Dear design office,

We put bonding adhesive on the steel cases of oil seals, as a service at our customers' plants, and we build and maintain our own equipment. We now need a spray coating cell with a robot arm that loads and unloads it. We expect to build 30 a year.

The usual case is 80 mm outside, 60 mm in the bore and 10 mm high, and weighs 35 g. It gets a primer and then a cover coat, on wall, bore edge and flange, with at least 90 s in hot air after the second. Every blank must be inspected first. We need 500 cases an hour, and blanks for 30 minutes between refills. With change parts, the way through spraying and drying must also pass cases of 140 mm.

The arm is to be our own build, so that our fitters can repair it on site. We will use it for other jobs too, so it must hold a tool at any angle and carry 12 kg. Our tools fit ISO 9409-1-40-4-M6.

The cell must stand within 4.5 x 3.5 m and 3.4 m high, and weigh no more than 2,200 kg. Sites give us 380 V, 50 Hz, three phases, 18 kW, and air at 0.6 MPa, 1,500 Nl/min. Halls reach 35 °C. The adhesives carry flammable solvent, so vapour must be drawn off. Nobody may reach moving parts; where hands go in, ISO 13855 and ISO 13857 apply.

This is a middle-priced machine: cost counts, but a breakdown on site costs us more. We have machining, fabrication and assembly under one roof, and regular suppliers for forgings, mouldings, castings, extrusions, springs, gears, surface treatment and electronics.

Regards,
Head of Field Equipment

# The design

**1. What the pace asks**

500 cases an hour is one every 7.2 s. Half an hour takes 250 blanks. 90 s of hot air needs 90 / 7.2 = 12.5, so at least 13 heated places. The arm's load case is 12 kg, 60 mm ahead of the flange, at full stretch.

**2. A chain loop instead of a round table**

Four links of 38.1 mm chain would leave 12 mm between 140 mm cases, and 3 mm at the corners. Five links give a pitch of 190.5 mm and a gap of 50 mm, or 32 mm at the corners. The loop has 170 links and 34 stations, 16 of them in the oven.

A round table with 34 such stations is 34 x 190.5 / π = 2,062 mm across. The loop is 1,577 x 1,768 mm. The table would widen the cell from 4.0 to 4.49 m, and half of a 2 m disc would turn in the oven. The chain wins.

Two screws draw the rear sprockets back by 40 mm, which takes up 80 / 6,477 = 1.2 % of wear.

**3. Spray above the floor, chain below it**

- Each case sits on a spindle 11.8 mm thick that rises through a slot in a stainless floor, 24 mm wide and wider at the back for the take-up. Bearings, chain and drives stay underneath.
- Each fixture has three arms under the case, so wall and rim stay open. One set screw releases it for cleaning or another size.
- Each booth has three guns, looking down at 25, 35 and 45°, for wall, bore edge and flange. A friction wheel under the floor spins the case, so the guns stand still.
- The friction motor hangs on a sprung pivot, because a worn chain stops the spindle late.

**4. Air and heat**

One fan draws both booths through paint filters. At 3,000 m³/h, the 300 x 280 mm roof window sees 10 m/s. The oven is a 2 mm stainless box in mineral wool, mostly 50 mm thick, with a nozzle over 15 of its 16 stations; the return duct leaves no room for the other. One pipe bleeds oven air to the exhaust, to keep the solvent thin. Another blows on the primer at four stations before the cover coat. The motors of exhaust fan, oven fan, chain, spindles and magazine are explosion-protected. Those of the arm and the blank lift are not; the arm's must stay outside the solvent zone.

**5. Blanks in eight short stacks**

250 blanks in one column stand 2.5 m high, before any lift. Eight sticks of 42 hold 336 and are 429 mm tall. A slide under the primer booth's floor brings each stick to a fork, which raises the blanks to the arm. The lift's motor gives 1.27 x 2π / 0.005 x 0.9 = 1,436 N; carriage and blanks weigh under 60 N.

**6. An arm that reaches the chain**

A gantry would serve flat cases, but it can't hold a tool at any angle. Six joints in series can.

The loading station lies 1,628 mm from the waist axis. The double gripper points down there and reaches 85 mm to the side, so the wrist is about 1,450 mm from the shoulder in the planned pose. Links of 820 mm and √(780² + 200²) = 805 mm reach 1,625 mm.

**7. What each joint needs and gets**

Link masses are estimates.

| Joint | Need | Drive, rated |
|---|---|---|
| Waist | about 850 N m to swing 41° in 0.6 s at full stretch | 408 N m, 1,220 peak; reducer 980 |
| Shoulder | 12 x 9.81 x 1.785 = 210 N m for the load, about 700 with the links | 8 x 121 x 0.8 = 774 N m; reducer 784 |
| Elbow | 12 x 9.81 x 0.965 = 114 N m, about 230 with the links | 3.18 x 105 x 0.8 = 267 N m; reducer 412 |
| Roll, bend | 12 x 9.81 x 0.16 = 19 N m | 1.27 x 60 x 0.7 = 53 N m |
| Flange | 12 kg up to 93 mm off axis | 0.32 x 50 x 0.7 = 11 N m |

Waist, shoulder and elbow use cycloidal reducers. Roll and bend use a spur pair and a hypoid pair, because a hollow ring gear lets the leads pass through a 32 mm pipe. A motor on the axis would block them.

Each gripper finger presses with 104 N. At a friction of 0.15, two hold 31 N against a case of 0.34 N.

**8. Materials for the arm**

Base and turret are cast iron, where weight does no harm. The links beyond are aluminium A356-T6, because the shoulder lifts them. All are sand cast: 30 sets a year don't pay for dies, and milling hollow links from solid wastes most of the block.

**9. The hatch for coated cases**

A tray holds 6 x 4 cases a layer, 72 in three. It is lowered, run toward a hatch with a light curtain, and changed by hand. It stops 275 mm behind the beams; 2,000 mm/s x (0.015 s for the curtain + 0.1 s to brake) asks for 230, which leaves 22 ms for the relay. About 15 kg at 0.8 m/s brings 4.8 J to air cushions that take 6 J. A broken beam stops arm, tray, lift, magazine and chain; fans and heater run on.

**10. Cabinet, cables and hoses**

- A filter fan cools the cabinet. Losses of about 480 W, over 75 W/K of air flow and skin, warm it by 6 K. With mats half blocked it is about 10 K, so 45 to 46 °C in a 35 °C hall.
- The arm's leads rise through the hollow waist. Those for the elbow and beyond go on in one outside conduit, where a fitter can change them.
- Air comes by a 19 mm bore hose to a lockable service unit, by 13 mm to the valves and by 6 mm to each gun.
- Cabinet, machine frame, liner, enclosure, their doors and the stand have earth leads. The cage and the tray table have none of their own; each of their frames and doors must get one, since paint insulates the joints.

**Making**

- Frame, stand and cage: S235 tube, sawn, drilled in jigs, welded and powder coated.
- Skins and cabinet: 2 mm steel sheet, laser cut and bent. Oven, and the booths' floors and inner walls: stainless 304, which bears washing and heat.
- Castings: drafted, with 3 mm of stock on the main machined faces.
- Gears: 16MnCr5, hobbed and case-hardened. Spindles: C45, ground only at the bearing seat.
- Small covers: printed in ASA. The elbow motor's cover is spun.
- Bought: motors, reducers, hypoid sets, chain, guns, fans, slides, cylinders and controls.

**Assembly and service**

1. Weld and coat the base frame; fit sprockets, chain and carriers.
2. Fit spin drives, locator and magazine.
3. Lower the stainless liner over the spindles; fit the fixtures, close and lag the oven, and fit filters and guns.
4. Lower the enclosure over the liner; fit doors, fans and cabinet.
5. Fit the blank lift; set up the tray table, then stand and controller.
6. Build the arm from the base out. The elbow with its own drive, and the wrist with its bend drive, come ready from the bench.
7. Close the cage and test both stop zones.

For service, two rear covers open on oven and chain take-up, and a carrier lifts out through a hole in the floor. The arm's gear rooms for the first five joints have a grease nipple and a drain.

**Check against the brief**

- 500 an hour: to be tested. The arm's planned moves take 4.9 s. Drying sets the floor at 90 / 16 = 5.6 s, which leaves about 113 s for each tray change and its share of refilling.
- Hot air for 90 s: met, 16 x 7.2 = 115 s; at the 5.6 s floor nothing is in hand. Whether the coat is dry is to be tested.
- Blanks for 30 minutes: met, 336 / 500 h = 40 minutes.
- Coat on all faces: to be tested.
- Inspection: to be tested. A camera sees each blank, but there is no bin yet for rejects. One must stand in the cage within the arm's reach, and the time for a reject must be added to the cycle.
- 140 mm cases: met along chain, booths and oven, with 18 mm at the oven's back on a worn chain. Fixtures, gripper fingers, magazine and lift parts must be changed.
- 12 kg at any angle: to be tested. By calculation every motor holds it at full stretch, but shoulder and elbow have only 10 to 15 % in hand on estimated link masses, which must be weighed before release, the hypoid sets have no stated torque rating, and the flange motor limits off-axis loads. The maker must rate the hypoid sets for the drive's 53 N m and its peaks, or they and their cases must be larger.
- Tool face: met for screws, 25 mm pilot and pin. The pilot holds a pressed-in ring for plates with a 25 mm hole; it must come out for a tool with its own spigot. The rim is 64 mm across, so a tool that centres on the rim won't fit. The flange needs a step of the standard's 50 mm in front; room for its reducer screws has to be worked out.
- Size: met, about 4.0 x 3.1 x 3.07 m of the 4.5 x 3.5 x 3.4 m allowed.
- Mass: estimated at 1,900 kg, to be weighed.
- Supply: 18 kW rated, which is all that sites give, so the loads must be added up with their losses. Six guns take 1,200 of the 1,500 Nl/min; the needs of the pots' air stirrers and the cylinders must be shown to fit in the other 300. To be tested.
- 35 °C hall: to be tested.
- Vapour: air flow to be tested, and the solvent zone to be measured at the arm's and the blank lift's unprotected motors. The lift's motor, the blank sensor, the camera and the tray's switches must be explosion-protected like the magazine's motor. The flow that the oven's bleed pipe needs must be worked out from the solvent that the cases carry in. The arm stays switched off while we measure; if the zone reaches it and more exhaust within the 18 kW can't clear it, the arm must be explosion-protected too.
- Guarding: to be tested. The tray stays 257 mm from the mesh, where ISO 13857 asks for 120. At the hatch the distance is enough for the assumed stopping times, which must be measured; if they are longer, the tray must stop further in.
- Repair on site: to be tried. Four screws hold each of the arm's motors, but how to shim a new hypoid set there has to be worked out.
- Cost: not costed; bought parts, castings and hours must be priced before we build.

The main weak spot is the coated side. A tray fills in under 9 minutes, is changed by hand, and stops the cell each time. Refilling blanks also stops it, since the sticks go in through the locked primer door.

The changes called for above are not drawn yet. We can't release the cell until vapour, earthing, link masses, hypoid rating, reject bin and tool flange are settled.

design.py (build123d, millimetres) builds the pieces and their assembly, and ends with product, the parts list, where each made piece names the folder of its shop programs. Its other words: bodies: what moves as one, the first standing still; joins: how the copies of a body hold; joints: a tree, each at 0 in the pose drawn; stops: copies that meet at the end of a range; couples: gears, screws, belts and cables; cables: drawn only; order: each copy with the way it comes from, and how far; show: about six seconds of the product at work; stands: false if it is held, hung or bolted down; mounted: what a wall, door or bench holds; yearly: how many are made in a year; spec: the ratings, loads, sizes and flows of such a product; drives: what moves each axis; tools: tool points with their payload. Part 1 of 9:

FILE: design.py
"""Chain conveyor spray coating cell for oil seal cases, with its six-axis loading arm in a mesh cage."""

import functools
import math
from bisect import bisect
from collections import defaultdict
from contextlib import contextmanager
from itertools import accumulate

from build123d import *


X, Y, Z = Vector(1, 0, 0), Vector(0, 1, 0), Vector(0, 0, 1)
CUT, FLIP = Mode.SUBTRACT, Rot(180, 0, 0)


def on(origin=(0, 0, 0), up=Z, x=None):
    """The place of a face: its origin, and the way it looks."""
    return Plane(origin, x or (Y if abs(Vector(up).X) > 0.5 else X), up).location


def on_circle(d, angles):
    return [(d / 2 * math.cos(math.radians(a)), d / 2 * math.sin(math.radians(a))) for a in angles]


def bolt_circle(d, count, start=0):
    return on_circle(d, [start + 360 * k / count for k in range(count)])


def corners(w, h, x=0, y=0):
    return [(x + i * w / 2, y + j * h / 2) for i, j in ((1, 1), (-1, 1), (-1, -1), (1, -1))]


# Standard fasteners
THREAD_PITCH = {3: 0.5, 4: 0.7, 5: 0.8, 6: 1.0, 8: 1.25, 10: 1.5, 12: 1.75, 16: 2.0}
CLEARANCE = {3: 3.4, 4: 4.5, 5: 5.5, 6: 6.6, 8: 9.0, 10: 11.0, 12: 13.5, 16: 17.5}
COUNTERBORE = {4: 7.5, 5: 9.5, 6: 11.0, 8: 14.5, 10: 17.5, 16: 32.0}
CAP_HEAD = {3: (5.5, 2.5), 4: (7, 3), 5: (8.5, 4), 6: (10, 5), 8: (13, 6), 10: (16, 8), 12: (18, 10), 16: (24, 14)}  # ISO 4762: head, key
BUTTON_HEAD = {4: (7.6, 2.2, 2.5), 5: (9.5, 2.75, 3), 6: (10.5, 3.3, 4), 8: (14, 4.4, 5)}  # ISO 7380: head, height, key
KEYS = {8: (2, 1.0), 12: (4, 1.8), 14: (5, 2.3), 19: (6, 2.8), 24: (8, 3.3), 30: (8, 3.3)}  # DIN 6885: width, depth in the hub
BEARING = (12, 28, 8)  # 6001 and 7001: bore, outside, width
BEARING_SEAT = BEARING[1] - 0.02  # N7
RIVET_NUT, LARGE_RIVET_NUT = (7, 9), (11, 15)  # hole and length of an M5 and an M8 nut, for threads in thin walls
GROMMET = 40  # its hole
SET_SCREW_L = 6
SWITCH, SWITCH_SCREWS, SENSOR_SEAT = (60, 24, 11), [(-22, 0), (22, 0)], 6.5  # the station sensor's screws sit so far up in it
DRILL_POINT = 140
LEAD_IN = 0.5
EDGE_BREAK = 0.3  # on the cut edges of the sheets and plates that a hand meets
DRAFT = 2
STOCK = 3  # on the machined faces of castings

# Tubes (width, depth, wall, length), sheets (width, height, thickness, depth of flanges) and meshes (fields across, fields up)
TUBES, SHEETS, MESHES = {}, {}, {}
MESH_PITCH, MESH_WIRE = 30, 3
HINGE, HINGE_SCREWS = (26, 72, 2.5, 5), [(16.5, -22), (16.5, 22)]  # leaf, length, thickness, knuckle's radius

# Materials and finishes
STEEL, SHEET_STEEL, STAINLESS, GEAR_STEEL, SHAFT_STEEL = "mild steel S235", "steel DC01", "stainless steel 304", "case-hardening steel 16MnCr5", "steel C45"
IRON, CAST_ALLOY, ALLOY, SHEET_ALLOY = "cast iron", "aluminium A356", "aluminium 6061-T6", "aluminium 5052-H32"
YELLOW, ARM_YELLOW, WHITE, ORANGE, BLACK = "#f0c41e paint", "#e8bc14 paint", "#e6e6e4 paint", "#e03c10 paint", "#1e1e20 paint"
BLUE, TEAL = "#1c4686 paint", "#10566a paint"

# Cage
CAGE_W, CAGE_D, CAGE_Z, CAGE_H = 1230, 2000, 50, 2000
CAGE_TOP, CAGE_MID, CAGE_BAY, CAGE_RIGHT = CAGE_Z + CAGE_H, 995, 1240, 520
DOOR_W, DOOR_GAP, DOOR_BAR = 580, 3, 55
DOOR_Z, DOOR_H = CAGE_Z + 30 + DOOR_GAP, CAGE_H - 60 - 2 * DOOR_GAP
HINGE_HEIGHTS, LATCH_Z = (300, 1050, 1800), 1040
SIDE_SCREWS = [z + y for z in HINGE_HEIGHTS[::2] for _, y in HINGE_SCREWS]
PULL, PULL_X = (136, 24, 34, 112), (444, 863)  # length, width, height, screws apart
BOLT_X, BOLT_THROW, BOLT_SCREWS = 644.5, 42, [(0, -15), (0, 15), (60, -15), (60, 15)]
BUTTON_BOX, BUTTON_BOX_Z = (110, 155, 72), 1218
HATCH_Z, LIGHT_GRID, GRID_SCREWS = 778, (24, 410, 28), [(0, -180), (0, 180)]  # the light curtain across the hatch
GUARD_LOCK, GUARD_LOCK_X, GUARD_LOCK_Z = (130, 36, 36), BOLT_X - CAGE_W / 2, 20  # on the door stop, one behind each meeting stile
GUARD_LOCK_SCREWS, TONGUE_SCREWS = [(50, 0), (95, 0)], [(-16, 0), (16, 0)]
STAPLE_AT, STAPLE_SCREWS = (634, 980), [(-9, 0), (9, 0)]
PLUG_HOLE, PLUGS = 8, {"Side post": [(0, 1100), (0, 1117)], "Hatch post": [(0, 80), (0, 126)], "Long middle rail": [(130, 1060)]}  # spare holes in the left side: y on the rail, and z
FILLERS_AT, FILLER_Z, FILLER_SCREWS, FILLER_HOLE = [(CAGE_W, 525), (CAGE_W, 1928)], 160, (305, 1105, 1905), 58  # the sheets that close the cage to the machine
BOX_SCREWS = [(0, side * (BUTTON_BOX[1] / 2 + 8)) for side in (-1, 1)]
TUBES.update({
    "Door post": (30, 40, 2, CAGE_H), "Side post": (30, 40, 2, CAGE_H), "Cage post": (30, 40, 2, CAGE_H), "Box post": (30, 40, 2, CAGE_H), "Hatch post": (30, 40, 2, CAGE_H),
    "End post": (30, 40, 2, CAGE_H), "Rear end post": (30, 40, 2, CAGE_H), "Door sill": (30, 40, 2, CAGE_W - 60),
    "Long rail": (30, 30, 2, CAGE_BAY - 80), "Long middle rail": (90, 30, 2, CAGE_BAY - 80), "Bay rail": (30, 30, 2, CAGE_D - CAGE_BAY - 80),
    "Short rail": (30, 30, 2, CAGE_RIGHT - 80), "Short middle rail": (90, 30, 2, CAGE_RIGHT - 80), "Cage foot": (30, 30, 2, CAGE_Z - 6),
    "Hinge stile": (DOOR_BAR, 30, 2, DOOR_H), "Meeting stile": (DOOR_BAR, 30, 2, DOOR_H), "Lock stile": (DOOR_BAR, 30, 2, DOOR_H), "Door rail": (DOOR_BAR, 30, 2, DOOR_W - 2 * DOOR_BAR),
    "Left lock rail": (90, 30, 2, DOOR_W - 2 * DOOR_BAR), "Right lock rail": (90, 30, 2, DOOR_W - 2 * DOOR_BAR)})
SHEETS.update({"Floor tab": (110, 60, 6, 0), "Door stop": (300, 37, 5, 0), "Cage filler": (130, CAGE_TOP - FILLER_Z, 2, 75)})
MESHES.update({"Door mesh": (16, 30), "Long mesh": (39, 32), "Bay mesh": (23, 34), "Low mesh": (23, 16), "Rear mesh": (23, 32), "Short mesh": (15, 32)})

# Robot stand and controller
STAND_X, STAND_Y, STAND_W, STAND_D, STAND_H, STAND_SHELF = 36, 180, 580, 620, 600, 105
CONTROLLER, CONTROLLER_AT = (470, 400, 320), (STAND_X + 55, 215, STAND_SHELF)
SHELF_Y, SHELF_SCREWS = (70, 300), (60, 420)  # the rails under the controller, and its screws along them
CONTROLLER_FEET = [(STAND_X + 50 + x - CONTROLLER_AT[0], CONTROLLER_AT[1] - STAND_Y - y - 25) for x in SHELF_SCREWS for y in SHELF_Y]
STAND_HOLE = (140, 690)  # for the robot cable
STAND_BRACKETS = [STAND_W / 2 - 50 + side * 130 for side in (-1, 1)]  # along the lower front rail
TUBES.update({"Stand leg": (50, 50, 3, STAND_H - 32), "Stand rail": (50, 30, 3, STAND_W - 100), "Shelf rail": (50, 30, 3, STAND_W - 100), "Stand side rail": (50, 30, 3, STAND_D - 100)})
SHEETS.update({"Stand plate": (STAND_W, STAND_D, 20, 0), "Stand foot": (110, 60, 12, 0), "Stand bracket": (60, STAND_SHELF + 8, 4, 50)})

# Machine frame: the booth half is higher than the half behind the cabinet
LEFT, MIDDLE, RIGHT, FRONT, SIDE_POST, REAR = 1330, 2330, 3460, 630, 1930, 2980  # where its tubes of 60 begin
SILL, SILL_TOP, LOW_ROOF, ROOF, SKIN = 90, 150, 2050, 2170, 2
FACE_Y, CABINET_X, CABINET_W, CABINET_BACK, PAN = 600, 2390, 1160, 930, 30
FRONT_SILL_X, FOOT_RAIL_Y, CROSS_Y, DECK_BEAM_X = 2200, 910, (1400, 2450), (1590, 3180)
FEET = [(2270, FRONT + 30), (3500, FRONT + 30), (1930, FOOT_RAIL_Y + 30), (LEFT + 30, FRONT + 90), (LEFT + 30, 1750)]
FEET += [(x + 30, y + 30) for x in (MIDDLE, RIGHT) for y in (*CROSS_Y, REAR)] + [(LEFT + 30, REAR + 30)]  # one at each cross rail that carries the deck
DECK_Z, DECK_AT, FLOOR_Z = 800, (1540, 1000), 960
FOOT_PLATE, STUD_HOLE, STUD_TOP = 20, 18, 115  # each foot's stud goes on up into the sill
TAB, TAB_HOLE = (60, 80, 6), 50  # the tabs that screw the enclosure to the sills
TAB_POSTS = [(LEFT, FRONT, 1), (LEFT, SIDE_POST, -1), (RIGHT, CABINET_BACK, 1), (RIGHT, SIDE_POST, -1)]  # post, and the way its tab points in y
TAB_SCREWS = [(x + 30, y + 30 + side * (30 + TAB_HOLE)) for x, y, side in TAB_POSTS]
POST_CAP, TAKE_UP_POST_Y = 8, REAR - 25
TUBES.update({
    "Front sill": (60, 60, 3, CABINET_X + CABINET_W - FRONT_SILL_X), "Rear sill": (60, 60, 3, RIGHT + 60 - LEFT), "Left sill": (60, 60, 3, REAR - FRONT), "Side sill": (60, 60, 3, REAR - FRONT - 60),
    "Middle sill": (60, 60, 3, REAR - FRONT - 60), "Latch post": (60, 60, 3, LOW_ROOF - SILL_TOP), "Bracket post": (30, 30, 2, FLOOR_Z - DECK_Z - 36), "Floor bracket": (30, 30, 2, 205),
    "Frame rail": (60, 60, 3, MIDDLE - LEFT - 60), "Long frame rail": (60, 60, 3, RIGHT - MIDDLE - 60), "Frame post": (60, 60, 3, LOW_ROOF - SILL_TOP),
    "Roof beam": (ROOF - LOW_ROOF, 60, 3, REAR - FRONT - 60), "Roof cross beam": (ROOF - LOW_ROOF, 60, 3, MIDDLE + 60 - LEFT),
    "Deck leg": (60, 60, 3, DECK_Z - 60 - SILL_TOP), "Deck beam": (60, 60, 3, TAKE_UP_POST_Y + 10 - DECK_AT[1]), "Floor post": (40, 40, 3, FLOOR_Z - DECK_Z - 6 - POST_CAP),
    "Take-up post": (40, 40, 3, FLOOR_Z - DECK_Z - POST_CAP), "Eave rail": (60, 60, 3, REAR - SIDE_POST - 60), "Foot rail": (60, 60, 3, MIDDLE - LEFT - 60), "Fan bearer": (60, 60, 3, MIDDLE - LEFT - 60),
    "Outrigger": (60, 60, 3, 380)})

# Conveyor: double-pitch chain round four sprockets, a spindle at every fifth pin
CHAIN_PITCH, SPROCKET_TEETH, ROLLER, CHAIN_Z = 38.1, 20, 11.9, 850
STATION = 5 * CHAIN_PITCH
SPROCKET_R = CHAIN_PITCH / 2 / math.sin(math.pi / SPROCKET_TEETH)
LOOP_AT, LOOP = (1740, 1200), (7 * STATION, 8 * STATION)
LOOP_MIDDLE = (LOOP_AT[0] + LOOP[0] / 2, LOOP_AT[1] + LOOP[1] / 2)
SPROCKETS = corners(*LOOP, *LOOP_MIDDLE)
REAR_SPROCKETS, FRONT_SPROCKETS = SPROCKETS[:2], SPROCKETS[2:]  # the first in front is driven, so that the loading station lies on the tight run
RUN_X, RUN_Y = (LOOP_AT[0] - SPROCKET_R, LOOP_AT[0] + LOOP[0] + SPROCKET_R), (LOOP_AT[1] - SPROCKET_R, LOOP_AT[1] + LOOP[1] + SPROCKET_R)
STATIONS = [(LOOP_AT[0] + k * STATION, y) for y in RUN_Y for k in range(8)] + [(x, LOOP_AT[1] + k * STATION) for x in RUN_X for k in range(9)]
BOOTHS = {"primer": Pos(LOOP_AT[0] + STATION, RUN_Y[0]), "cover coat": Pos(RUN_X[1], LOOP_AT[1] + 2 * STATION) * Rot(0, 0, 90)}  # the spraying stations, with the guns toward -y
LOADING = Pos(RUN_X[0], LOOP_AT[1] + 2 * STATION) * Rot(0, 0, -90)  # the loading station, with the robot toward -y
CHAIN_PIN = (8, 16)  # extended above the plates
CHAIN_PLATES, SPROCKET_T, HUB_SCREWS, HUB_SHAFT, HUB_Z = (17, 6.3, 12), 10, bolt_circle(64, 4, 45), 30, 815  # the plates' height, inner and outer face
HUB_UNIT_SCREWS, HUB_UNIT_PILOT = corners(100, 100), 80
CARRIER_Z, BEARING_Z, SPIN_WHEEL, SPINDLE_TOP, FIXTURE_TOP = CHAIN_Z + CHAIN_PLATES[2], 883, (70, 16), 1134, 1150
SPINDLE_L, SPINDLE_NECK, FIXTURE_SCREW_Z = SPINDLE_TOP - BEARING_Z, (10, 28), -36
SPINDLE_SEAT, SPINDLE_SHANK, CARRIER_SEAT = (12.006, 2 * BEARING[2] + SPIN_WHEEL[1]), 11.8, BEARING[1] + 0.02  # k5 for the turning inner rings; the standing outer rings slip in, and are bonded
SCALLOP, SCALLOP_FLOOR, SCALLOPS = 100, -21, bolt_circle(128, 3, 60)  # they leave three arms of a fixture, on a web whose rim is 2 thick
TAKE_UP, WEAR_TAPE = 40, (14, 1)  # the rear sprockets' deck is drawn back by so much, and the chain is then renewed; the slots end before the largest case meets the oven's back
TAKE_UP_AT, DRAW_SCREW, DRAW_SCREW_Z = (DECK_AT[0], 2635), (12, 110, 18, 7.5), DECK_Z + 30  # ISO 4017: size, length, across flats, head
TAKE_UP_SCREWS = [(x + 30, y) for x in DECK_BEAM_X for y in (2780, 2850)]
DECK_SCREW = (8, 20, 13, 5.3)  # ISO 4017: a spanner reaches its head from the side, under the chain
RAIL_X = 21  # from the chain to the middle of each guide rail
SERVICE_AT, SERVICE_HOLE = (RUN_X[0], LOOP_AT[1] + 3 * STATION), 84  # where a carrier is lifted out through the floor
FLOOR_POSTS = corners(1060, 1200, *LOOP_MIDDLE), [(DECK_AT[0] + 40, DECK_AT[1] + 40), (DECK_AT[0] + 1695, DECK_AT[1] + 40)]  # under the inner and the outer floor
TAKE_UP_POSTS = [(x + 30, TAKE_UP_POST_Y) for x in DECK_BEAM_X]  # they carry the outer floor's rear edge too
CARRIER_R, SHOE_PILLARS, SHOE_PILLAR, SHOE_T = 19, [(-40, -55), (40, -55)], 80, 8
STATION_SENSOR_Y, LOCATOR_STROKE, LOCATOR_JAW, LOCATOR_JAW_SCREWS = -34, 20, (60, 42, 62), [(-10, 52), (10, 52)]  # the jaw's width, its V's mouth, and its back
LOCATOR, LOCATOR_SCREWS, LOCATOR_RODS = (36, 78, 135), [(-12, 90), (12, 122)], [(0, 14), (0, 40), (0, 66)]  # the cylinder's width, front and back
SPIN_CENTRES, SPIN_DRIVE_SCREWS, FLOOR_SLOT = 75, corners(82, 82), 24
SPIN_LEAD = 18  # the cover coat spindle stops 65 pitches after the loading station, and up to 31 late on a worn chain; each spin drive and its shoe stand at about half of that
SPIN_DRIVE = (SPIN_LEAD, math.sqrt(SPIN_CENTRES ** 2 - SPIN_LEAD ** 2))
SPIN_ARM, SPIN_SWING, SPIN_DROP = 110, (-0.5, 2.5), 8  # the motor swings under the deck on a sprung pivot, which presses its wheel on with 22 to 30 N from 4 early to 40 late
PIVOT_CORE, PIVOT_SCREWS, PIVOT_CORE_SCREWS = 36, [(-36, 0), (36, 0)], [(-10, 0), (10, 0)]
CASE = (80, 60, 10, 1)  # the oil seal case that is being coated: outside, bore, height, wall
TUBES.update({"Guide rail": (60, 20, 2, round(LOOP[0]) - 220), "Long guide rail": (60, 20, 2, round(LOOP[1]) - 220)})

BOOTH_LEFT, BOOTH_REAR, OVEN_FRONT, PLENUM_X = 1500, 1295, 1960, (1820, 2900)
LINER_GAP, BRACKET_X, BRACKET_Y = 4, (-230, 270), -48  # the enclosure is lowered over the liner with this gap, which is then sealed
PASSAGE, FILTER, FILTER_Z, FILTER_X, FILTER_Y = (190, 250), (400, 500), 1350, 2060, 1630
FILTER_SCREWS = corners(FILTER[0] + 24, FILTER[1] + 24)
GUN_RODS, GUN_ROD, GUN_OFFSET, GUN_Z, GUARD_BAR_AT = [(25, -228), (-62, -242), (-130, -228)], (20, 209), 30, 1146, (760, 1070)
GUN_PLATE_AT, GUN_BAR, GUN_BAR_TAIL = (-160, -256), (12, 260), 25
GUN_AIMS = [(25, 39), (35, 30), (45, 35)]  # how steeply each gun looks down into the case, and how far past its axis: at the wall, the bore's edge and the flange
GUARD_BAR = (28, MIDDLE - 40 - BOOTH_LEFT - SKIN)
WALL_Z = FLOOR_Z + SKIN
TRAY_Y, FLOOR_Y = FRONT + 62, CABINET_BACK + 60 + LINER_GAP
BOOTH_RETURN_X = LEFT + 60 + LINER_GAP  # the primer booth's side is folded out to the corner post
LINER_RIGHT, LINER_REAR, WALL_H, LOW_WALL_H = RIGHT - LINER_GAP, REAR - LINER_GAP, ROOF - WALL_Z - LINER_GAP, LOW_ROOF - WALL_Z - LINER_GAP
CAMERA_AT, CAMERA_SCREWS = (1215, 1680), [(0, -135), (0, 135)]
POT_SHELF_AT, POTS, POT_LUG = (RIGHT + 80, 2090), [(RIGHT + 260, y) for y in (2290, 2670)], (-135, 0, 334)  # outside the right wall, where they are filled and washed
VALVES_AT, VALVE_SCREWS, HOSE_PORTS = (2300, 1100), corners(360, 70), [(y, 690) for y in (2180, 2280, 2380, 2480)]  # y and z on that wall
AIR_UNIT_AT, AIR_UNIT_SCREWS, AIR_MODULE, AIR_PITCH, AIR_PORT = (2760, 1100), corners(280, 60), 76, 80, (150, 43)  # its hose tails: from the middle, and out from the wall
SHOP_HOSE, FEED_HOSE, GUN_AIR_HOSE = 27, 20, 8  # bores of 19, 13 and 6: at 1500 Nl/min the first loses 0.1 bar in 10 m, and a gun's 200 Nl/min lose 0.3 bar in the last
WOOL, OVEN_RIGHT, NOZZLE_Z, OVEN_TOP, NOZZLE = 50, 3300, 1300, 1400, 36  # hot air is blown from the room over the nozzle sheet down on each case
OVEN_Y = OVEN_FRONT + SKIN + WOOL
OVEN_W, OVEN_D, OVEN_H = OVEN_RIGHT - BOOTH_LEFT, LINER_REAR - OVEN_Y, OVEN_TOP - WALL_Z
OVEN_WINDOWS, OVEN_WINDOW_Z = [(1540, 2290), (2430, 3260)], (1000, 1280)
REAR_WINDOWS, REAR_WINDOW, COVER_MARGIN = [(1870, 1030), (2850, 1030)], (900, 860), 25  # they open on the oven and on the take-up
COVER_SCREWS, COVER_PULLS, WOOL_PLUG = [(x, side * (REAR_WINDOW[1] + COVER_MARGIN) / 2) for x in (-400, 0, 400) for side in (-1, 1)], [(-250, -200), (250, -200)], (880, 490, 66)
PIPE_Z, PURGE_PIPE, PURGE_X = 1350, (50, 1.5, 90), 2200  # the exhaust draws oven air through it, which keeps the solvent thin
DRYING_PIPE, DRYING_X, DRYING_NOZZLE = (40, 1.5, 60), 2420, 15  # diameter, wall, bend: it blows oven air on the primer at the four stations before the cover coat

# Skins, doors and cabinet
BOOTH_DOOR_Z, BOOTH_DOOR_X = 127, 62
DOOR_SWING = {"primer door": 104, "cover coat door": 167.7, "cabinet door": 178}
WINDOW, BAR_HANDLE, BOOTH_HINGES = (480.5, 1229, 505, 822, 40), (826, 942, 600), (208, 1367, 1943)  # on the door; the handle's middle and length
PANEL_W, CABINET_HINGES, CABINET_SCREWS, GLANDS = 683, (150, 1750), [(x, 30) for x in (60, 400, 740, 1100)], [(x, 130) for x in (200, 300, 400, 500, 700)]  # the hinges sit where floor and top stiffen the wall
BUTTON_Z, BUTTON_X, LAMP_AT, HMI, METER, SWING_HANDLE = 1198, (176, 258, 351, 444, 539), (351, 1713), (351, 1379, 302, 214), (355, 1588, 150, 76), (56, 895)
MAIN_SWITCH_AT, BUFFER_AT, BUFFER = (740, 1400), (700, 800), (30, 70)  # y and z on the cabinet's right side; the buffer keeps the cover coat door off the switch
VENT_Y, VENT_IN_Z, VENT_OUT_Z = 790, 550, 1750  # in that side too: a filter fan blows in over the transformer, and the warm air leaves by a filter at the top
VENT, VENT_CUTOUT, VENT_DEPTH, VENT_WALL = 255, 224, 22, 2  # the stock size of enclosure filter fans, its square cut-out, and the tray for the mat
VENT_BODY, VENT_BARB, VENT_CATCHES = VENT_CUTOUT - 0.6, 0.8, (-60, 60)  # two catches on each side
LOUVRE_Z, LOUVRE_SLOT, LOUVRE_SLOTS, LOUVRE_PITCH, LOUVRE_SLANT = (3, 11), (206, 8), 15, 13, 35  # its back and front, out from the wall
FILTER_FAN, FILTER_FAN_MOTOR, FILTER_FAN_PLUG = (200, 107), (70, 36), (20, 10, 18)  # diameter and length of its duct and its motor
CATCH_Z, CATCH_SCREWS, DOOR_LOCK = 1500, [(-15, 50), (-15, 95)], (40, 130, 36)  # the booth doors' guard locks: depth, length, thickness
PANEL_TAB, PANEL_SCREWS, LOCK_Y = (40, 120, 6), [(120, 82), (580, 82)], 36
BEZEL, TOP_GLAND, HOSE_HOLE = 13, (60, 240), (130, -228)
DEVICES = {"PLC": (300, 1500, 300, 110, 90), "Safety relay": (600, 1500, 70, 110, 115), "Power supply": (780, 1500, 90, 125, 115), "Breaker row": (800, 1180, 340, 90, 75),
           "Heater relays": (360, 1180, 180, 110, 110), "Drive bank": (400, 820, 500, 190, 180), "Earth bar": (250, 560, 240, 40, 20), "Transformer": (820, 32, 300, 260, 200)}  # on the mounting plate: x, y, width, height, depth; the transformer stands on the floor
DEVICE_SCREWS = {name: [(x + side * (w / 2 + 9), y) for side in (-1, 1)] for name, (x, y, w, h, d) in DEVICES.items()}
SHEETS.update({
    "Foot plate": (60, 60, FOOT_PLATE, 0), "Deck": (1735, TAKE_UP_AT[1] - 5 - DECK_AT[1], 6, 0), "Take-up deck": (1735, 250, 6, 0), "Take-up lug": (40, 40, 12, 0), "Pot shelf": (360, 780, 3, 70),
    "Post tab": (*TAB, 0), "Post cap": (40, 40, POST_CAP, 0), "Nut plate": (124, 124, 10, 0), "Spin plate": (SPIN_ARM + 75, 100, 6, 0), "Panel tab": (*PANEL_TAB, 0), "Gun plate": (215, 50, 6, 0), "Guard bracket": (50, 135, 6, 0),
    "Outer floor": (LINER_RIGHT - BOOTH_LEFT, LINER_REAR - FLOOR_Y, SKIN, 0), "Inner floor": (LOOP[0] + 2 * SPROCKET_R - FLOOR_SLOT, LOOP[1] + 2 * SPROCKET_R - FLOOR_SLOT, SKIN, 0),
    "Drip tray": (MIDDLE - LINER_GAP - BOOTH_LEFT, FLOOR_Y - TRAY_Y, SKIN, 25),
    "Booth wall": (LINER_RIGHT - BOOTH_LEFT, WALL_H, SKIN, 0), "Oven wall": (LINER_RIGHT - BOOTH_LEFT, WALL_H, SKIN, 0), "Booth side": (BOOTH_REAR - TRAY_Y - 2 * SKIN, WALL_H, SKIN, BOOTH_LEFT + SKIN - BOOTH_RETURN_X),
    "Tunnel wall": (BOOTH_REAR - FLOOR_Y, LOW_WALL_H, SKIN, 0), "Plenum side": (OVEN_FRONT - BOOTH_REAR - SKIN, WALL_H, SKIN, 0), "Booth lip": (OVEN_FRONT - BOOTH_REAR - SKIN, 25, SKIN, 0),
    "Filter wall": (OVEN_FRONT - BOOTH_REAR - SKIN, LOW_WALL_H, SKIN, 0), "Oven front": (OVEN_W, OVEN_H, SKIN, 0), "Oven back": (OVEN_W, OVEN_H, SKIN, 0), "Oven side": (OVEN_D - 2 * SKIN, OVEN_H, SKIN, 0),
    "Nozzle sheet": (OVEN_W - 2 * SKIN, OVEN_D - 2 * SKIN, SKIN, 0), "Oven lid": (OVEN_W, OVEN_D, SKIN, 0), "Rear cover": (REAR_WINDOW[0] + 2 * COVER_MARGIN, REAR_WINDOW[1] + 2 * COVER_MARGIN, SKIN, 0),
    "Valve panel": (REAR - SIDE_POST, LOW_ROOF - SILL_TOP, SKIN, 0), "Actuator pad": (*SWITCH[:2], 10, 0),
    "Side panel": (REAR - SIDE_POST, LOW_ROOF - SILL_TOP, SKIN, 0), "Rear panel": (RIGHT + 60 - LEFT, LOW_ROOF - SILL_TOP, SKIN, 0), "Side fascia": (SIDE_POST + 60 - FRONT, 230, SKIN, 0),
    "Fascia": (MIDDLE + 60 - LEFT, 95, SKIN, PAN), "Roof": (MIDDLE + 60 - LEFT, REAR + 60 - FRONT, SKIN, 0), "Low roof": (RIGHT - MIDDLE, REAR + 60 - CABINET_BACK, SKIN, 0),
    "Booth door": (961, 1903, SKIN, PAN), "Cabinet shell": (CABINET_W, LOW_ROOF - SILL_TOP - 2 * SKIN, SKIN, CABINET_BACK - FACE_Y - PAN), "Cabinet top": (CABINET_W, CABINET_BACK - FACE_Y - PAN, SKIN, 0),
    "Cabinet floor": (CABINET_W, CABINET_BACK - FACE_Y - PAN, SKIN, 0), "Operator panel": (PANEL_W, LOW_ROOF - SILL_TOP, SKIN, PAN),
    "Cabinet door": (CABINET_W - PANEL_W - 4, LOW_ROOF - SILL_TOP - 6, SKIN, PAN - 3), "Mounting plate": (1000, 1700, SKIN, 22)})
TUBES.update({"Hinge jamb": (60, PAN, 2, 1903), "Closing jamb": (35, PAN, 2, 1903), "Head jamb": (40, PAN, 2, MIDDLE + 60 - LEFT)})

# Hood and fans
HOOD_X, HOOD_W, HOOD_Y, HOOD_L, HOOD_TOP_L, HOOD_EAVE, HOOD_H = 1950, 360, 1160, 920, 420, 158, 308
HOOD_PORT, COLLAR, COLLAR_FLANGE, FAN_SCREWS = 300, (316, 108), (352, 6), bolt_circle(332, 8, 22.5)
SCROLL_Z, SCROLL, SCROLL_H, OUTLET_X = 28, (300, 268, 236, 205), 220, -172
OVEN_FAN_AT, OVEN_FAN_SCREWS, OVEN_PORTS = (1690, 2270), corners(350, 460, 0, 110), {"Supply duct": (-90, 0, 130), "Return duct": (0, 195, 180)}
DUCTS = {name: (OVEN_FAN_AT[0] + x, OVEN_FAN_AT[1] + y, d) for name, (x, y, d) in OVEN_PORTS.items()}
FILTER_SWITCH_AT, AIRFLOW_AT = (130, 28), (0, 28)  # the pressure switches on the hood's front and back: from the middle, and up from the roof
ROOF_WINDOW, ROOF_WINDOW_Y, PITOT = (300, 280), 1455, 300  # all the exhaust comes up through it, 3000 m3/h at 10 m/s, and meets the pitot tube with 60 Pa
CLEAN_OUT, FLAP_AT, FLAP_SCREW, FLAP_NOTCH = (-35, 85, 230, 104), (-165, 6), (70, 17), (90, 56)  # the hood's opening (middle and size), its flap's corner and screw, and the flap's notch round the switch
FLAP_HINGE, FLAP_HINGE_AT = (11, 56, 6), (FLAP_AT[0] - 7, 95)  # barrel, length, height of the pin
SHEETS.update({"Hood side": (HOOD_L, HOOD_H, SKIN, 0), "Hood flap": (HOOD_W / 2 - SKIN - FLAP_AT[0], HOOD_EAVE - 2 * FLAP_AT[1], SKIN, 0)})

LIFT_AT, LIFT_COLUMNS, LIFT_STACK_Y, LIFT_FOOT_Z, LIFT_TOP_Z, LIFT_Z = (1342, 1080), [(-88, 0), (88, 0)], -130, 310, 1138, 1028
LIFT_COLUMN, LIFT_NUT_SCREWS, LIFT_BUSH_SCREWS, LIFT_STROKE = 35, corners(38, 38), corners(46, 46), (-628, 73)
COUPLING, COUPLING_Z, COUPLING_SCREWS = (30, 35), 14, (22, 41)  # diameter and length; its foot and its set screws, up from the motor's flange
SCREW_END, SCREW_END_Z, SCREW_END_FLAT = 12, (33, 60), 5  # the ball screw's lower journal; its flat, from the axis
END_SUPPORT, END_SUPPORT_Z, END_SUPPORT_SCREWS = (80, 6, 48, 36, 20), (51, 59), corners(66, 66)  # flange, its thickness, housing, its bore, its window; where its bearing lies
BLANK_SENSOR_X, STACK_AT = 70, (LIFT_AT[0], LIFT_AT[1] + LIFT_STACK_Y)
STICKS, STICK_PITCH, STICK_BLANKS = 8, 95, 42
MANDREL, MANDREL_FOOT, STICK_PIN = (55, 2, STICK_BLANKS * CASE[2] + 5), (66, 4), (20, 30, 12)  # tube; its flange; the pin that it stands on, and that pin's spigot
FORK_GAP, FORK_W, FORK_THROAT, FORK_ROOT = MANDREL_FOOT[0] + 3, 98, 65, 50  # between and over the tines; from the stack's axis to the throat and to the tines' root
PUSHER, PUSHER_SCREWS = (25, 40, 12), [(0, -6), (0, 6)]  # length, height, thickness
PUSHER_X = [side * (FORK_GAP + PUSHER[2]) / 2 for side in (-1, 1)]
STACK_GUIDE = (20, 238)  # three of them lead the stack from the mandrel's top to the top plate
STACK_GUIDES = [(x, LIFT_STACK_Y + y) for x, y in bolt_circle(CASE[0] + 3 + STACK_GUIDE[0], 3, 90)]
MAGAZINE_AT, MAGAZINE_TRAVEL, MAGAZINE_CARRIAGE, MAGAZINE_LEGS = (1860, FOOT_RAIL_Y), STICKS * STICK_PITCH, (130, 116, 65), (-300, 300)
MAGAZINE_SCREWS, COMB_SCREWS = [(x, side * 66) for x in MAGAZINE_LEGS for side in (-1, 1)], corners(100, 70)
COMB_X, COMB_TOOTH = MAGAZINE_AT[0] + MAGAZINE_TRAVEL / 2 - STICK_PITCH, (40, 70, 8)  # the carriage's place with the first stick at the lift
# The pan stops 275 behind the hatch's beams and 257 from the mesh. ISO 13855 asks 200 (14 mm resolution, 0.1 s to brake, 2000 mm/s), ISO 13857 asks 120 behind this mesh
TABLE_AT, TABLE, TRAY_TRAVEL, TRAY_DROP = (400, 1475), (750, 300, 400), 450, 250
SLIDE_SCREWS, TRAY_SCREWS, TRAY_LIP = corners(TRAY_TRAVEL + 260, 70), corners(80, 60), 15
TRAY_LIFT, TRAY_LIFT_RODS = (112, 44, 340), [(20, [(-39, 0), (39, 0)]), (16, [(0, 0)])]  # the guided cylinder's body; its guide rods and piston rod
TUBES.update({"Lift leg": (60, 60, 3, LIFT_FOOT_Z - SILL_TOP), "Guard leg": (50, 50, 3, 420), "Guard rail": (50, 50, 3, 205), "Table leg": (50, 50, 3, TABLE[2] - 12), "Table rail": (50, 50, 3, TABLE[1] - 100),
              "Comb bar": (60, 20, 2, round(COMB_X + MAGAZINE_CARRIAGE[0] / 2 - STACK_AT[0] + COMB_TOOTH[0] / 2))})
SHEETS.update({"Lift foot plate": (290, 300, 12, 0), "Lift top plate": (290, 260, 12, 0), "Lift carriage": (250, 182, 12, 0), "Table top": (*TABLE[:2], 6, 0), "Tray": (520, 400, SKIN, 70),
               "Magazine pad": (60, 160, 15, 0), "Comb foot": (MAGAZINE_CARRIAGE[0], 100, 8, 0), "Comb tooth": (*COMB_TOOTH, 0)})

ARM_AT = (438, 460, 600)
SHOULDER_X, SHOULDER_Z, LOWER_ARM, ELBOW_OFFSET, FOREARM, FLANGE = 150, 450, 820, 200, 780, 100
WAIST_TURN, LEAN_BACK, FOREARM_DIP, TOOL_TURN = 23, 14, 42, 70
ARM_SIDE = -85  # the lower arm's inner face, from the middle plane
PILOT_DEPTH, PILOT_PLAY = 4, 0.04

# Servo motors by flange: bolt circle, screw, pilot, flange thickness, shaft, shaft length, stator, brake and encoder lengths
SERVO = {
    130: dict(pcd=145, screw=8, pilot=110, lip=12, shaft=24, reach=50, stator=125, brake=35, encoder=40),
    100: dict(pcd=115, screw=8, pilot=95, lip=10, shaft=19, reach=45, stator=108, brake=32, encoder=32),
    80: dict(pcd=90, screw=5, pilot=70, lip=8, shaft=19, reach=35, stator=85, brake=32, encoder=30),
    60: dict(pcd=70, screw=4, pilot=50, lip=7, shaft=14, reach=30, stator=68, brake=28, encoder=24),
    40: dict(pcd=46, screw=3, pilot=30, lip=5, shaft=8, reach=22, stator=55, brake=24, encoder=21),
}
SERVO_PILOT, SERVO_SHOULDER, TAIL_SOCKETS = 3, 10, {"power": (5.5, 0), "signal": (-5.5, 0)}  # the smallest motor has both sockets in its tail
SHAFT_THREADS = {100: (5, 14), 60: (5, 14), 40: (3, 10)}  # in the shaft's end: size, depth
SERVO_NAME = {size: f"AC servo motor {size} flange 200 V {rating}, with 24 V brake and absolute encoder"
              for size, rating in ((130, "2.5 kW 8 N m"), (100, "1.5 kW 4.77 N m"), (80, "1 kW 3.18 N m"), (60, "400 W 1.27 N m"), (40, "100 W 0.32 N m"))}
CONVEYOR_SERVO_NAME = SERVO_NAME[80] + ", Ex ec IIB T3"
ELBOW_SERVO_NAME = SERVO_NAME[80] + ", flat keyed plugs with their leads along the body"
FLAT_SOCKETS, FLAT_PLUG = {"power": 42, "signal": 35}, (18, 24, 13)  # each socket's face from the axis; the plugs' width, length and height

# Reducers: flange and its bolt circle, body, length behind and ahead of the seat, output and its screws
REDUCER = {
    "J1": dict(flange=250, lip=12, pcd=233, count=14, screw=10, body=199, back=25, face=40, out=170, out_screw=8, out_holes=on_circle(154, (60, 90, 120, 240, 270, 300)), bore=70),
    "J2": dict(flange=222, lip=15, pcd=206, count=8, screw=8, body=190, back=25, face=40, out=160, out_screw=10, out_holes=bolt_circle(128, 12, 15), bore=40),
    "J3": dict(flange=159, lip=12, pcd=146, count=8, screw=6, body=132, back=22, face=36, out=110, out_screw=8, out_holes=bolt_circle(86, 12, 15), bore=28),
    "J6": dict(flange=88, lip=8, pcd=79, count=6, screw=4, body=70, back=8, face=24, out=62, out_screw=4, out_holes=bolt_circle(52, 4, 22.5), bore=18),
}
RATIO = {"J1": 36.75, "J2": 121, "J3": 105, "hypoid": 30, "J6": 50}
HUB_GRIP = 25
NIPPLE, DRAIN_PLUG, GREASE_PITCH, GREASE_THREAD = 6, 8, 1, 9  # DIN 71412 and DIN 906, both with taper threads of this pitch; the plug is out while grease is pumped in, and vents the room

# Base
BASE_SIDE, BASE_FOOT, BASE_BOLTS, BASE_TOP, BASE_WALL = 320, 24, 250, 235, 9
BASE_LIFT_HOLES = corners(180, 290)  # for the transport brackets
BASE_DOWELS, BASE_DOWEL = [(145, -92), (145, 92)], (10, 30)  # they place the base on its stand, and the mastering fixture on the base
DIAMOND_PIN = (9.97, 2, 30)  # the second one's head, its lands and the angle of its flanks: it takes up 0.12 each way between the two holes
WAIST_STOP, WAIST_DOGS = (10.5, 20, 10), on_circle(REDUCER["J1"]["pcd"], (0, 60, -60, 120, -120))  # a sleeve raises the reducer's rearmost screw into the way of a screw under the turret, which has five places
BASE_BOX_X, BASE_BOX_W, BASE_BOX_H = -212, 170, 178
BASE_WINDOW, BASE_WINDOW_Z, BASE_PLATE = (136, 96, 12), 100, (156, 128, 4)
BASE_PLATE_SCREWS = corners(140, 112)
INLET_AT, INLET_SCREWS, INLET_HOLE = (0, -28), corners(103, 32, 0, -28), (82, 35, 4)  # Han 16B bulkhead housing
CELL_BOX, CELL_BOX_SCREWS, CELL_LEAD_AT = (114, 64, 34), [(-64, 29), (64, 29)], (0, 6)  # four C cells (LR14, 26.2 x 50) side by side
BOARD, BOARD_SCREWS, BOARD_GAP = (84, 36, 1.6), [(-36, 0), (36, 0)], 10
BOARD_AT = (0, 27)

# Turret and the waist's first stage
TURRET_R, TURRET_FLOOR, TURRET_TOP = 128, BASE_TOP + REDUCER["J1"]["face"], 330
WAIST_MODULE, WAIST_TEETH, WAIST_GEAR_Z, WAIST_GEAR_W = 2, (22, 64), 292, 16
WAIST_MOTOR_X = -WAIST_MODULE * sum(WAIST_TEETH) / 2
WAIST_MOTOR_Z = WAIST_GEAR_Z + SERVO[100]["reach"] + 0.5
WAIST_ROOM, WAIST_ROOM_TOP, WAIST_PINION_ROOM, WAIST_PINION_FLOOR = 138, 316, 56, 280
WAIST_GEAR_BORE, WAIST_GEAR_SCREWS, WAIST_PIPE = 60, bolt_circle(78, 4, 45), (39, 45, 125)
WAIST_LEADS = {"J1 power": (7, (-12, 6)), "J1 signal": (5, (-6, 13)), "J2 power": (8, (11, 6)), "J2 signal": (5, (3, 13)), "bundle": (16, (0, -7))}  # diameter, place in the pipe
TURRET_SEAT = WAIST_ROOM_TOP + 4  # of the screws into the waist reducer
SHOULDER_RING, SHOULDER_SEAT, SHOULDER_MOTOR_Y, SHOULDER_WEB = 118, ARM_SIDE + REDUCER["J2"]["face"], 20, 20

# Lower arm: x along it, y0 to y1 across (bowed to the rear), z0 to z1 outward, fullness
ARM_MID, ARM_WALL = 28, 7
ARM_ROWS = [(-92, -92, 92, 0, 56, 4), (30, -88, 92, 0, 60, 4), (120, -62, 96, -2, 72, 3.2), (260, -36, 110, -3, 84, 2.8), (420, -26, 106, -3, 86, 2.8),
            (580, -24, 90, -3, 78, 2.8), (700, -32, 72, -2, 64, 3.2), (790, -60, 66, 0, 54, 4), (LOWER_ARM + 66, -66, 66, 0, 52, 4)]
ARM_HUBS = (("J2", 0, 172), ("J3", LOWER_ARM, 122))  # reducer, place, boss
ARM_DISHES = ((0, 75), (LOWER_ARM, 52.5))
ARM_CORE_HOLES, ARM_CORE_HOLE = [(190, 44), (420, 40), (660, 28)], 40
ARM_CLIPS, ARM_CLIP_Z = [(190, 44), (660, 28)], (80, 70)
ARM_GATE, ARM_CLAMP_HOLE = (290, 112), 6.5  # the hubs are screwed down on the mill

# Elbow
ELBOW_RING, ELBOW_SEAT, ELBOW_MOTOR_Y = 85, ARM_SIDE + REDUCER["J3"]["face"], 14
ELBOW_WEB = (34, 12)  # it carries the roll drive: from the middle plane toward the lower arm, and toward the motor
ELBOW_COVER, ELBOW_COVER_SCREWS = (168, 116, 168), bolt_circle(152, 6, 30)  # root, tip, length
ELBOW_COVER_T, ELBOW_COVER_NECK, ELBOW_COVER_BENDS = 1.5, 134, (8, 4.5)  # the mandrel's diameter at the rim, and its radii at the tip and the rim
ELBOW_GROOVE, ELBOW_GROOVE_ENDS, ELBOW_GROMMET, ELBOW_GROMMET_X = (14, 10), (-95, -42), 20, -72  # the J3 leads pass under the cover's rim, so that it comes off with their plugs mated
ELBOW_LEADS = {"power": (6, 2.5), "signal": (4, -3.5)}  # diameter, place across the groove
ROLL_X, CHAMBER_Z, CHAMBER = 150, -80, 116  # the roll pinion's axis; the cable chamber's rear face and bore
CHAMBER_SCREWS, CHAMBER_COVER, CHAMBER_PORT = bolt_circle(130, 4, 45), 48, (70, 21)  # the angle and height of the cover's cable hole
COVER_WALL, COVER_LIP = 3, 6

# The hypoid drive that J4 and J5 share: z along the joint from the pinion's axis, x toward the motor
CASE_R, CASE_FRONT, CASE_BACK, GEAR_ROOM = 72, 44, -20, 96
RING_BEARING, RING_BEARING_Z = (55, 120, 15), 19  # crossed roller ring
RING_OUTER_SCREWS, RING_INNER_SCREWS = bolt_circle(106, 6, 45), bolt_circle(66, 6)
RING_GEAR, HYPOID_OFFSET = (44, 90, 7), 22  # bore, outside, z of the teeth; the offset is a quarter of the ring's diameter
FRONT_SEAL, BACK_SEAL = (115, 130, 8), (84, GEAR_ROOM, 6)
SPIGOT_Z, SEAL_RING = RING_BEARING_Z + RING_BEARING[2], (105, FRONT_SEAL[0], 10)  # the hardened ring that the front seal runs on
PINION_SEAT, SPUR_FLOOR, SPUR_FACE, SPUR_X, SPUR_W = 54, 115, 141, 123, 8
PINION_PRELOAD = 0.03  # the spacer's length over its room between the pinion's bearings
SPUR_MODULE, SPUR_TEETH, SPUR_ROOMS = 1, (25, 50), (36, 54)
SPUR_CENTRES, SPUR_SLANT = SPUR_MODULE * sum(SPUR_TEETH) / 2, 18
SPUR_MOTOR, SPUR_BOSS, PINION_WAY = on_circle(2 * SPUR_CENTRES, [90 + SPUR_SLANT])[0], 64, (22, 33)  # the motor's axis from the pinion's; the boss round the wheel; the pinion's hole, and its end
SPUR_BLOCK = (110, -36, 68, 43)  # from x, z0, z1, half width
RETAINER, RETAINER_SCREWS = (23, 50, 4), on_circle(39, (25, 155, 205, 335))
MOTOR_PLATE, MOTOR_PLATE_Z = (114, 116, 14, 12), 18  # width, height, corner, thickness; its middle
MOTOR_PLATE_SCREWS = [(-32, 58), (-32, -26), (37, -29), (37, 51)]
PLATE_DOWEL, CASE_DOWELS, FOREARM_DOWELS = (5, 12), [(-32, -8), (-32, 40)], [(50, 36), (-50, -8)]  # pressed into the castings, sliding in the motor plate
FOREARM_SCREWS, WRIST_LEAD_AT = corners(100, 84, 0, 15), (-49, 15)
GEAR_PIPE = (32, 40, 52)  # bore, outside, front end

# Forearm and wrist
WRIST_SIDE = 90  # the bend pinion's axis, from the middle plane
FOREARM_ROOT, FOREARM_END, FOREARM_WALL = ROLL_X + CASE_FRONT + 3, FOREARM - SPUR_FACE - MOTOR_PLATE[3], 5
FOREARM_ROWS = [(FOREARM_ROOT + 6, -66, 66, -66, 66, 2), (250, -60, 64, -62, 62, 2.1), (340, -44, 72, -56, 56, 2.4), (440, -12, 104, -54, 54, 3.2),
                (520, 6, 122, -54, 54, 4.5), (FOREARM_END - 10, 15, 128, -55, 55, 5.5)]
FOREARM_MOUTH, FOREARM_MOUTH_AT, FOREARM_FLANGE, FOREARM_NOTCH = (84, 100, 10), (0, 20), 18, (44, 15)  # the J5 motor goes in by the mouth
WRIST_R, WRIST_BORE, WRIST_BACK, WRIST_FRONT = 44, 62, -58, 46
WRIST_CAP_SCREWS, WRIST_COVER_SCREWS, WRIST_COVER = bolt_circle(75, 4, 45), bolt_circle(130, 4, 45), 24
WRIST_CAP, WRIST_PILOT = 24, (66, 3)  # the J6 motor plate's spigot
WRIST_END = 2 * WRIST_R + 2  # the width of its milled ends
TOOL_FLANGE, TOOL_SCREWS, TOOL_PILOT, TOOL_DOWEL = (64, 12), bolt_circle(40, 4, 45), 25, (20, 0)  # ISO 9409-1-40-4-M6
J6_SEAT = FLANGE - TOOL_FLANGE[1] - REDUCER["J6"]["face"]

# Double gripper
GRIP_PLATE, GRIP_SPAN = (230, 64, 12), 170
GRIP_COIL, GRIP_COIL_Z = (24, 12, 7), 90  # its tubes and leads are coiled: diameter, pitch, turns; from the J6 axis
GRIPPER, GRIPPER_SCREWS, JAW, JAW_AT, JAW_STROKE = (42, 64, 58), corners(28, 44), (16, 20, 18), 17, 6
FINGER, FINGER_SCREWS = (16, 22, 50), [(0, -5), (0, 5)]


# ---- Features: each works on the part that is being built ----


def block(x0, x1, y0, y1, z0, z1, mode=Mode.ADD, at=Location()):
    with Locations(at * Pos(x0, y0, z0)):
        Box(x1 - x0, y1 - y0, z1 - z0, align=Align.MIN, mode=mode)


def rod(d, z0, z1, mode=Mode.ADD, at=Location(), points=((0, 0),)):
    with Locations(*(at * Pos(x, y, (z0 + z1) / 2) for x, y in points)):
        Cylinder(d / 2, abs(z1 - z0), mode=mode)


def pad(w, h, r, z0, z1, mode=Mode.ADD, at=Location()):
    with BuildSketch(Plane(at * Pos(0, 0, z0))) as outline:
        RectangleRounded(w, h, r)
    extrude(outline.sketch, z1 - z0, mode=mode)


def turned(profile, mode=Mode.ADD, at=Location(), points=((0, 0),)):
    """A revolve of (radius, z) corners about the z of at."""
    half = Face(Wire.make_polygon([(r, 0, z) for r, z in profile]))
    with Locations(*(at * Pos(x, y) for x, y in points)):
        add(Solid.revolve(half, 360, Axis.Z), mode=mode)


def drafted(outline, up, down, edge=0, at=Location(), angle=DRAFT):
    """A cast boss on a sketch in the parting: drafted to both sides, its rims rounded."""
    for height, way in ((up, 1), (down, -1)):
        if height:
            half = Solid.extrude_taper(outline.face(), Z * way * height, angle)
            add((half.fillet(edge, half.faces().sort_by(Axis.Z)[-(way > 0)].edges()) if edge else half).moved(at))


def blend(radius):
    """Rounds the corners where the last feature meets the casting."""
    fillet([edge for edge in edges(Select.NEW) if edge.length > 0.01], radius)


def end_stock(face, half):
    """Trims the stock on a face that stands square to the parting (along its x) to a roof, which draws."""
    ridge = 1.8 + half * math.tan(math.radians(1.2))
    with BuildSketch(Plane(face * on(up=X))) as roof:
        Polygon((-half, 1.8), (0, ridge), (half, 1.8), (half, 12), (-half, 12), align=None)
    extrude(roof.sketch, half, both=True, mode=CUT)


def drilled(at, points, d, depth):
    rod(d, -depth, 0, CUT, at, points)


def tapped(at, points, size, depth):
    """Blind threads, drawn at the major diameter, with the tap drill's run-out below."""
    core, floor = (size - THREAD_PITCH[size]) / 2, depth + 3 * THREAD_PITCH[size]
    turned([(0, 0), (size / 2, 0), (size / 2, -depth), (core, -depth), (core, -floor), (0, -floor - core / math.tan(math.radians(DRILL_POINT / 2)))], CUT, at, points)


def reamed(at, points, d, depth):
    """Blind dowel holes, with the drill's run-out below."""
    core = round(d - 0.2, 1) / 2
    turned([(0, 0), (d / 2, 0), (d / 2, -depth), (core, -depth), (core, -depth - 2), (0, -depth - 2 - core / math.tan(math.radians(DRILL_POINT / 2)))], CUT, at, points)


def grease_ports(ports):
    """ports: for each gear room, its inlet and its outlet as (face, depth to the room)."""
    for room in ports:
        for size, (face, depth) in zip((NIPPLE, DRAIN_PLUG), room):
            rod(size, -GREASE_THREAD, 2, CUT, face)
            rod(size - GREASE_PITCH, -depth, 0, CUT, face)


def counterbored(seat, points, size, grip, above):
    """Clearance holes below a screw's seat, and room for its head above."""
    rod(CLEARANCE[size], -grip, 0, CUT, seat, points)
    rod(COUNTERBORE[size], 0, above, CUT, seat, points)


def bored(at, d, depth):
    """A seat with its lead-in."""
    turned([(0, 0), (d / 2 + LEAD_IN, 0), (d / 2, -LEAD_IN), (d / 2, -depth), (0, -depth)], CUT, at)


def keyway(d, z0, z1):
    width, depth = KEYS[d]
    block(0, d / 2 + depth, -width / 2, width / 2, z0, z1, CUT)


def key(d, z0, z1):
    width, depth = KEYS[d]
    block(0, d / 2 + depth - 0.2, 0.01 - width / 2, width / 2 - 0.01, z0, z1)


def lathe_part(profile):
    with BuildPart() as part:
        turned(profile)
    return part.part


def ring(bore, outside, width):
    with BuildPart() as part:
        rod(outside, 0, width)
        rod(bore, 0, width, CUT)
    return part.part


# ---- Lofted links ----


def section(x, y0, y1, z0, z1, n, mid, slope, side):
    """The outline across X at x: y0 to y1 wide at height mid, z0 to z1 high. n: 2 an ellipse, 3 full, 6 nearly square; (above, below) if they differ. Both halves lean in from mid by slope, the draft."""
    y, half, edges = (y0 + y1) / 2, (y1 - y0) / 2, []
    for high, power in zip((z1 - mid, z0 - mid), n if isinstance(n, tuple) else (n, n)):
        if abs(high) < 1e-6:
            edges.append(Edge.make_line((x, y1, mid), (x, y0, mid)))
            continue
        lean = min(slope * abs(high), 0.6 * half)
        turns = [k * math.pi / 400 for k in range(401)]
        rise = [abs(math.sin(t)) ** (2 / power) if 0 < k < 400 else 0 for k, t in enumerate(turns)]
        fine = [Vector(x, y + (half - lean * r) * math.copysign(abs(math.cos(t)) ** (2 / power), math.cos(t)), mid + high * r) for t, r in zip(turns, rise)]
        run = [0, *accumulate((b - a).length for a, b in zip(fine, fine[1:]))]
        spots = [(bisect(run, s := run[-1] * k / 12) - 1, s) for k in range(1, 12)]
        points = [fine[0], *(fine[i] + (fine[i + 1] - fine[i]) * ((s - run[i]) / (run[i + 1] - run[i])) for i, s in spots), fine[-1]]
        ways = [Vector(0, -lean, way * high).normalized() * (run[-1] / 12) for way in (1, -1)]
        edges.append(Edge.make_spline(points, ways, parameters=list(range(13)), scale=False))
    return Wire([edges[side < 0], Edge.make_line((x, y0, mid), (x, y1, mid))] if side else edges)


def rounded(s, depth, how):
    """Rows that close the end s over depth: a "dome", a barrel about "y" or "z" (which narrows at its tip, for draft), or "flat" with an edge of that radius."""
    x, y0, y1, z0, z1, n, mid = s
    y, out = (y0 + y1) / 2, []
    for f in (0.12, 0.2, 0.3, 0.4, 0.5, 0.6, 0.7, 0.8, 0.87, 0.93, 0.97, 0.99, 1):
        fy, fz = {"dome": (f, f), "y": (1, f), "z": (f, 1 - (1 - f) ** 4 * 1.3), "flat": (1, 1)}[how]
        edge = abs(depth) * (1 - f) * (how == "flat")
        out.append((x + depth * (1 - math.sqrt(1 - f * f)), y + (y0 - y) * fy + edge, y + (y1 - y) * fy - edge, mid + (z0 - mid) * fz + edge, mid + (z1 - mid) * fz - edge, n, mid))
    return out


def even(rows):
    """Rows at even steps, on curves that pass through the given ones and never overshoot them: a loft through uneven sections bulges."""
    flat = [(*r[:5], *(r[5] if isinstance(r[5], tuple) else (r[5], r[5])), r[6]) for r in rows]
    steps = [math.hypot(b[0] - a[0], max(abs(v - u) for u, v in zip(a[1:5], b[1:5]))) for a, b in zip(flat, flat[1:])]
    rates = [[(v - u) / h for u, v in zip(a, b)] for a, b, h in zip(flat, flat[1:], steps)]
    slopes = [rates[0], *([2 * p * q / (p + q) if p * q > 0 else 0 for p, q in zip(a, b)] for a, b in zip(rates, rates[1:])), rates[-1]]
    out, count = [], min(max(round(sum(steps) / 15), 20), 40)
    for i in range(count):
        s, k = i * sum(steps) / (count - 1), 0
        while k < len(steps) - 1 and s > steps[k]:
            s, k = s - steps[k], k + 1
        t, h = s / steps[k], steps[k]
        r = [(1 + 2 * t) * (1 - t) ** 2 * a + t * (1 - t) ** 2 * h * p + t * t * (3 - 2 * t) * b + t * t * (t - 1) * h * q for a, b, p, q in zip(flat[k], flat[k + 1], slopes[k], slopes[k + 1])]
        out.append((*r[:5], (r[5], r[6]), r[7]))
    return out


def laid(rows, wall, start, end, past):
    rows = [(*r[:5], r[5] if len(r) > 5 else 2.5, r[6] if len(r) > 6 else (r[3] + r[4]) / 2) for r in rows]
    if wall:
        slope = lambda k, i: (rows[min(k + 1, len(rows) - 1)][i] - rows[max(k - 1, 0)][i]) / (rows[min(k + 1, len(rows) - 1)][0] - rows[max(k - 1, 0)][0])
        rows = [(r[0], *(r[i] + wall * math.hypot(1, slope(k, i)) * (1 if i % 2 else -1) for i in range(1, 5)), *r[5:]) for k, r in enumerate(rows)]
    for way, how in ((1, start), (-1, end)):
        first, rest = (rows[0], rows[1:]) if way > 0 else (rows[-1], rows[-2::-1])
        first = (first[0] + way * (wall if how else -past * bool(wall)), *first[1:])
        rows = ((rounded(first, way * max(how[0] - wall, 1), how[1]) if how else [first]) + rest)[::way]
    return even(rows)
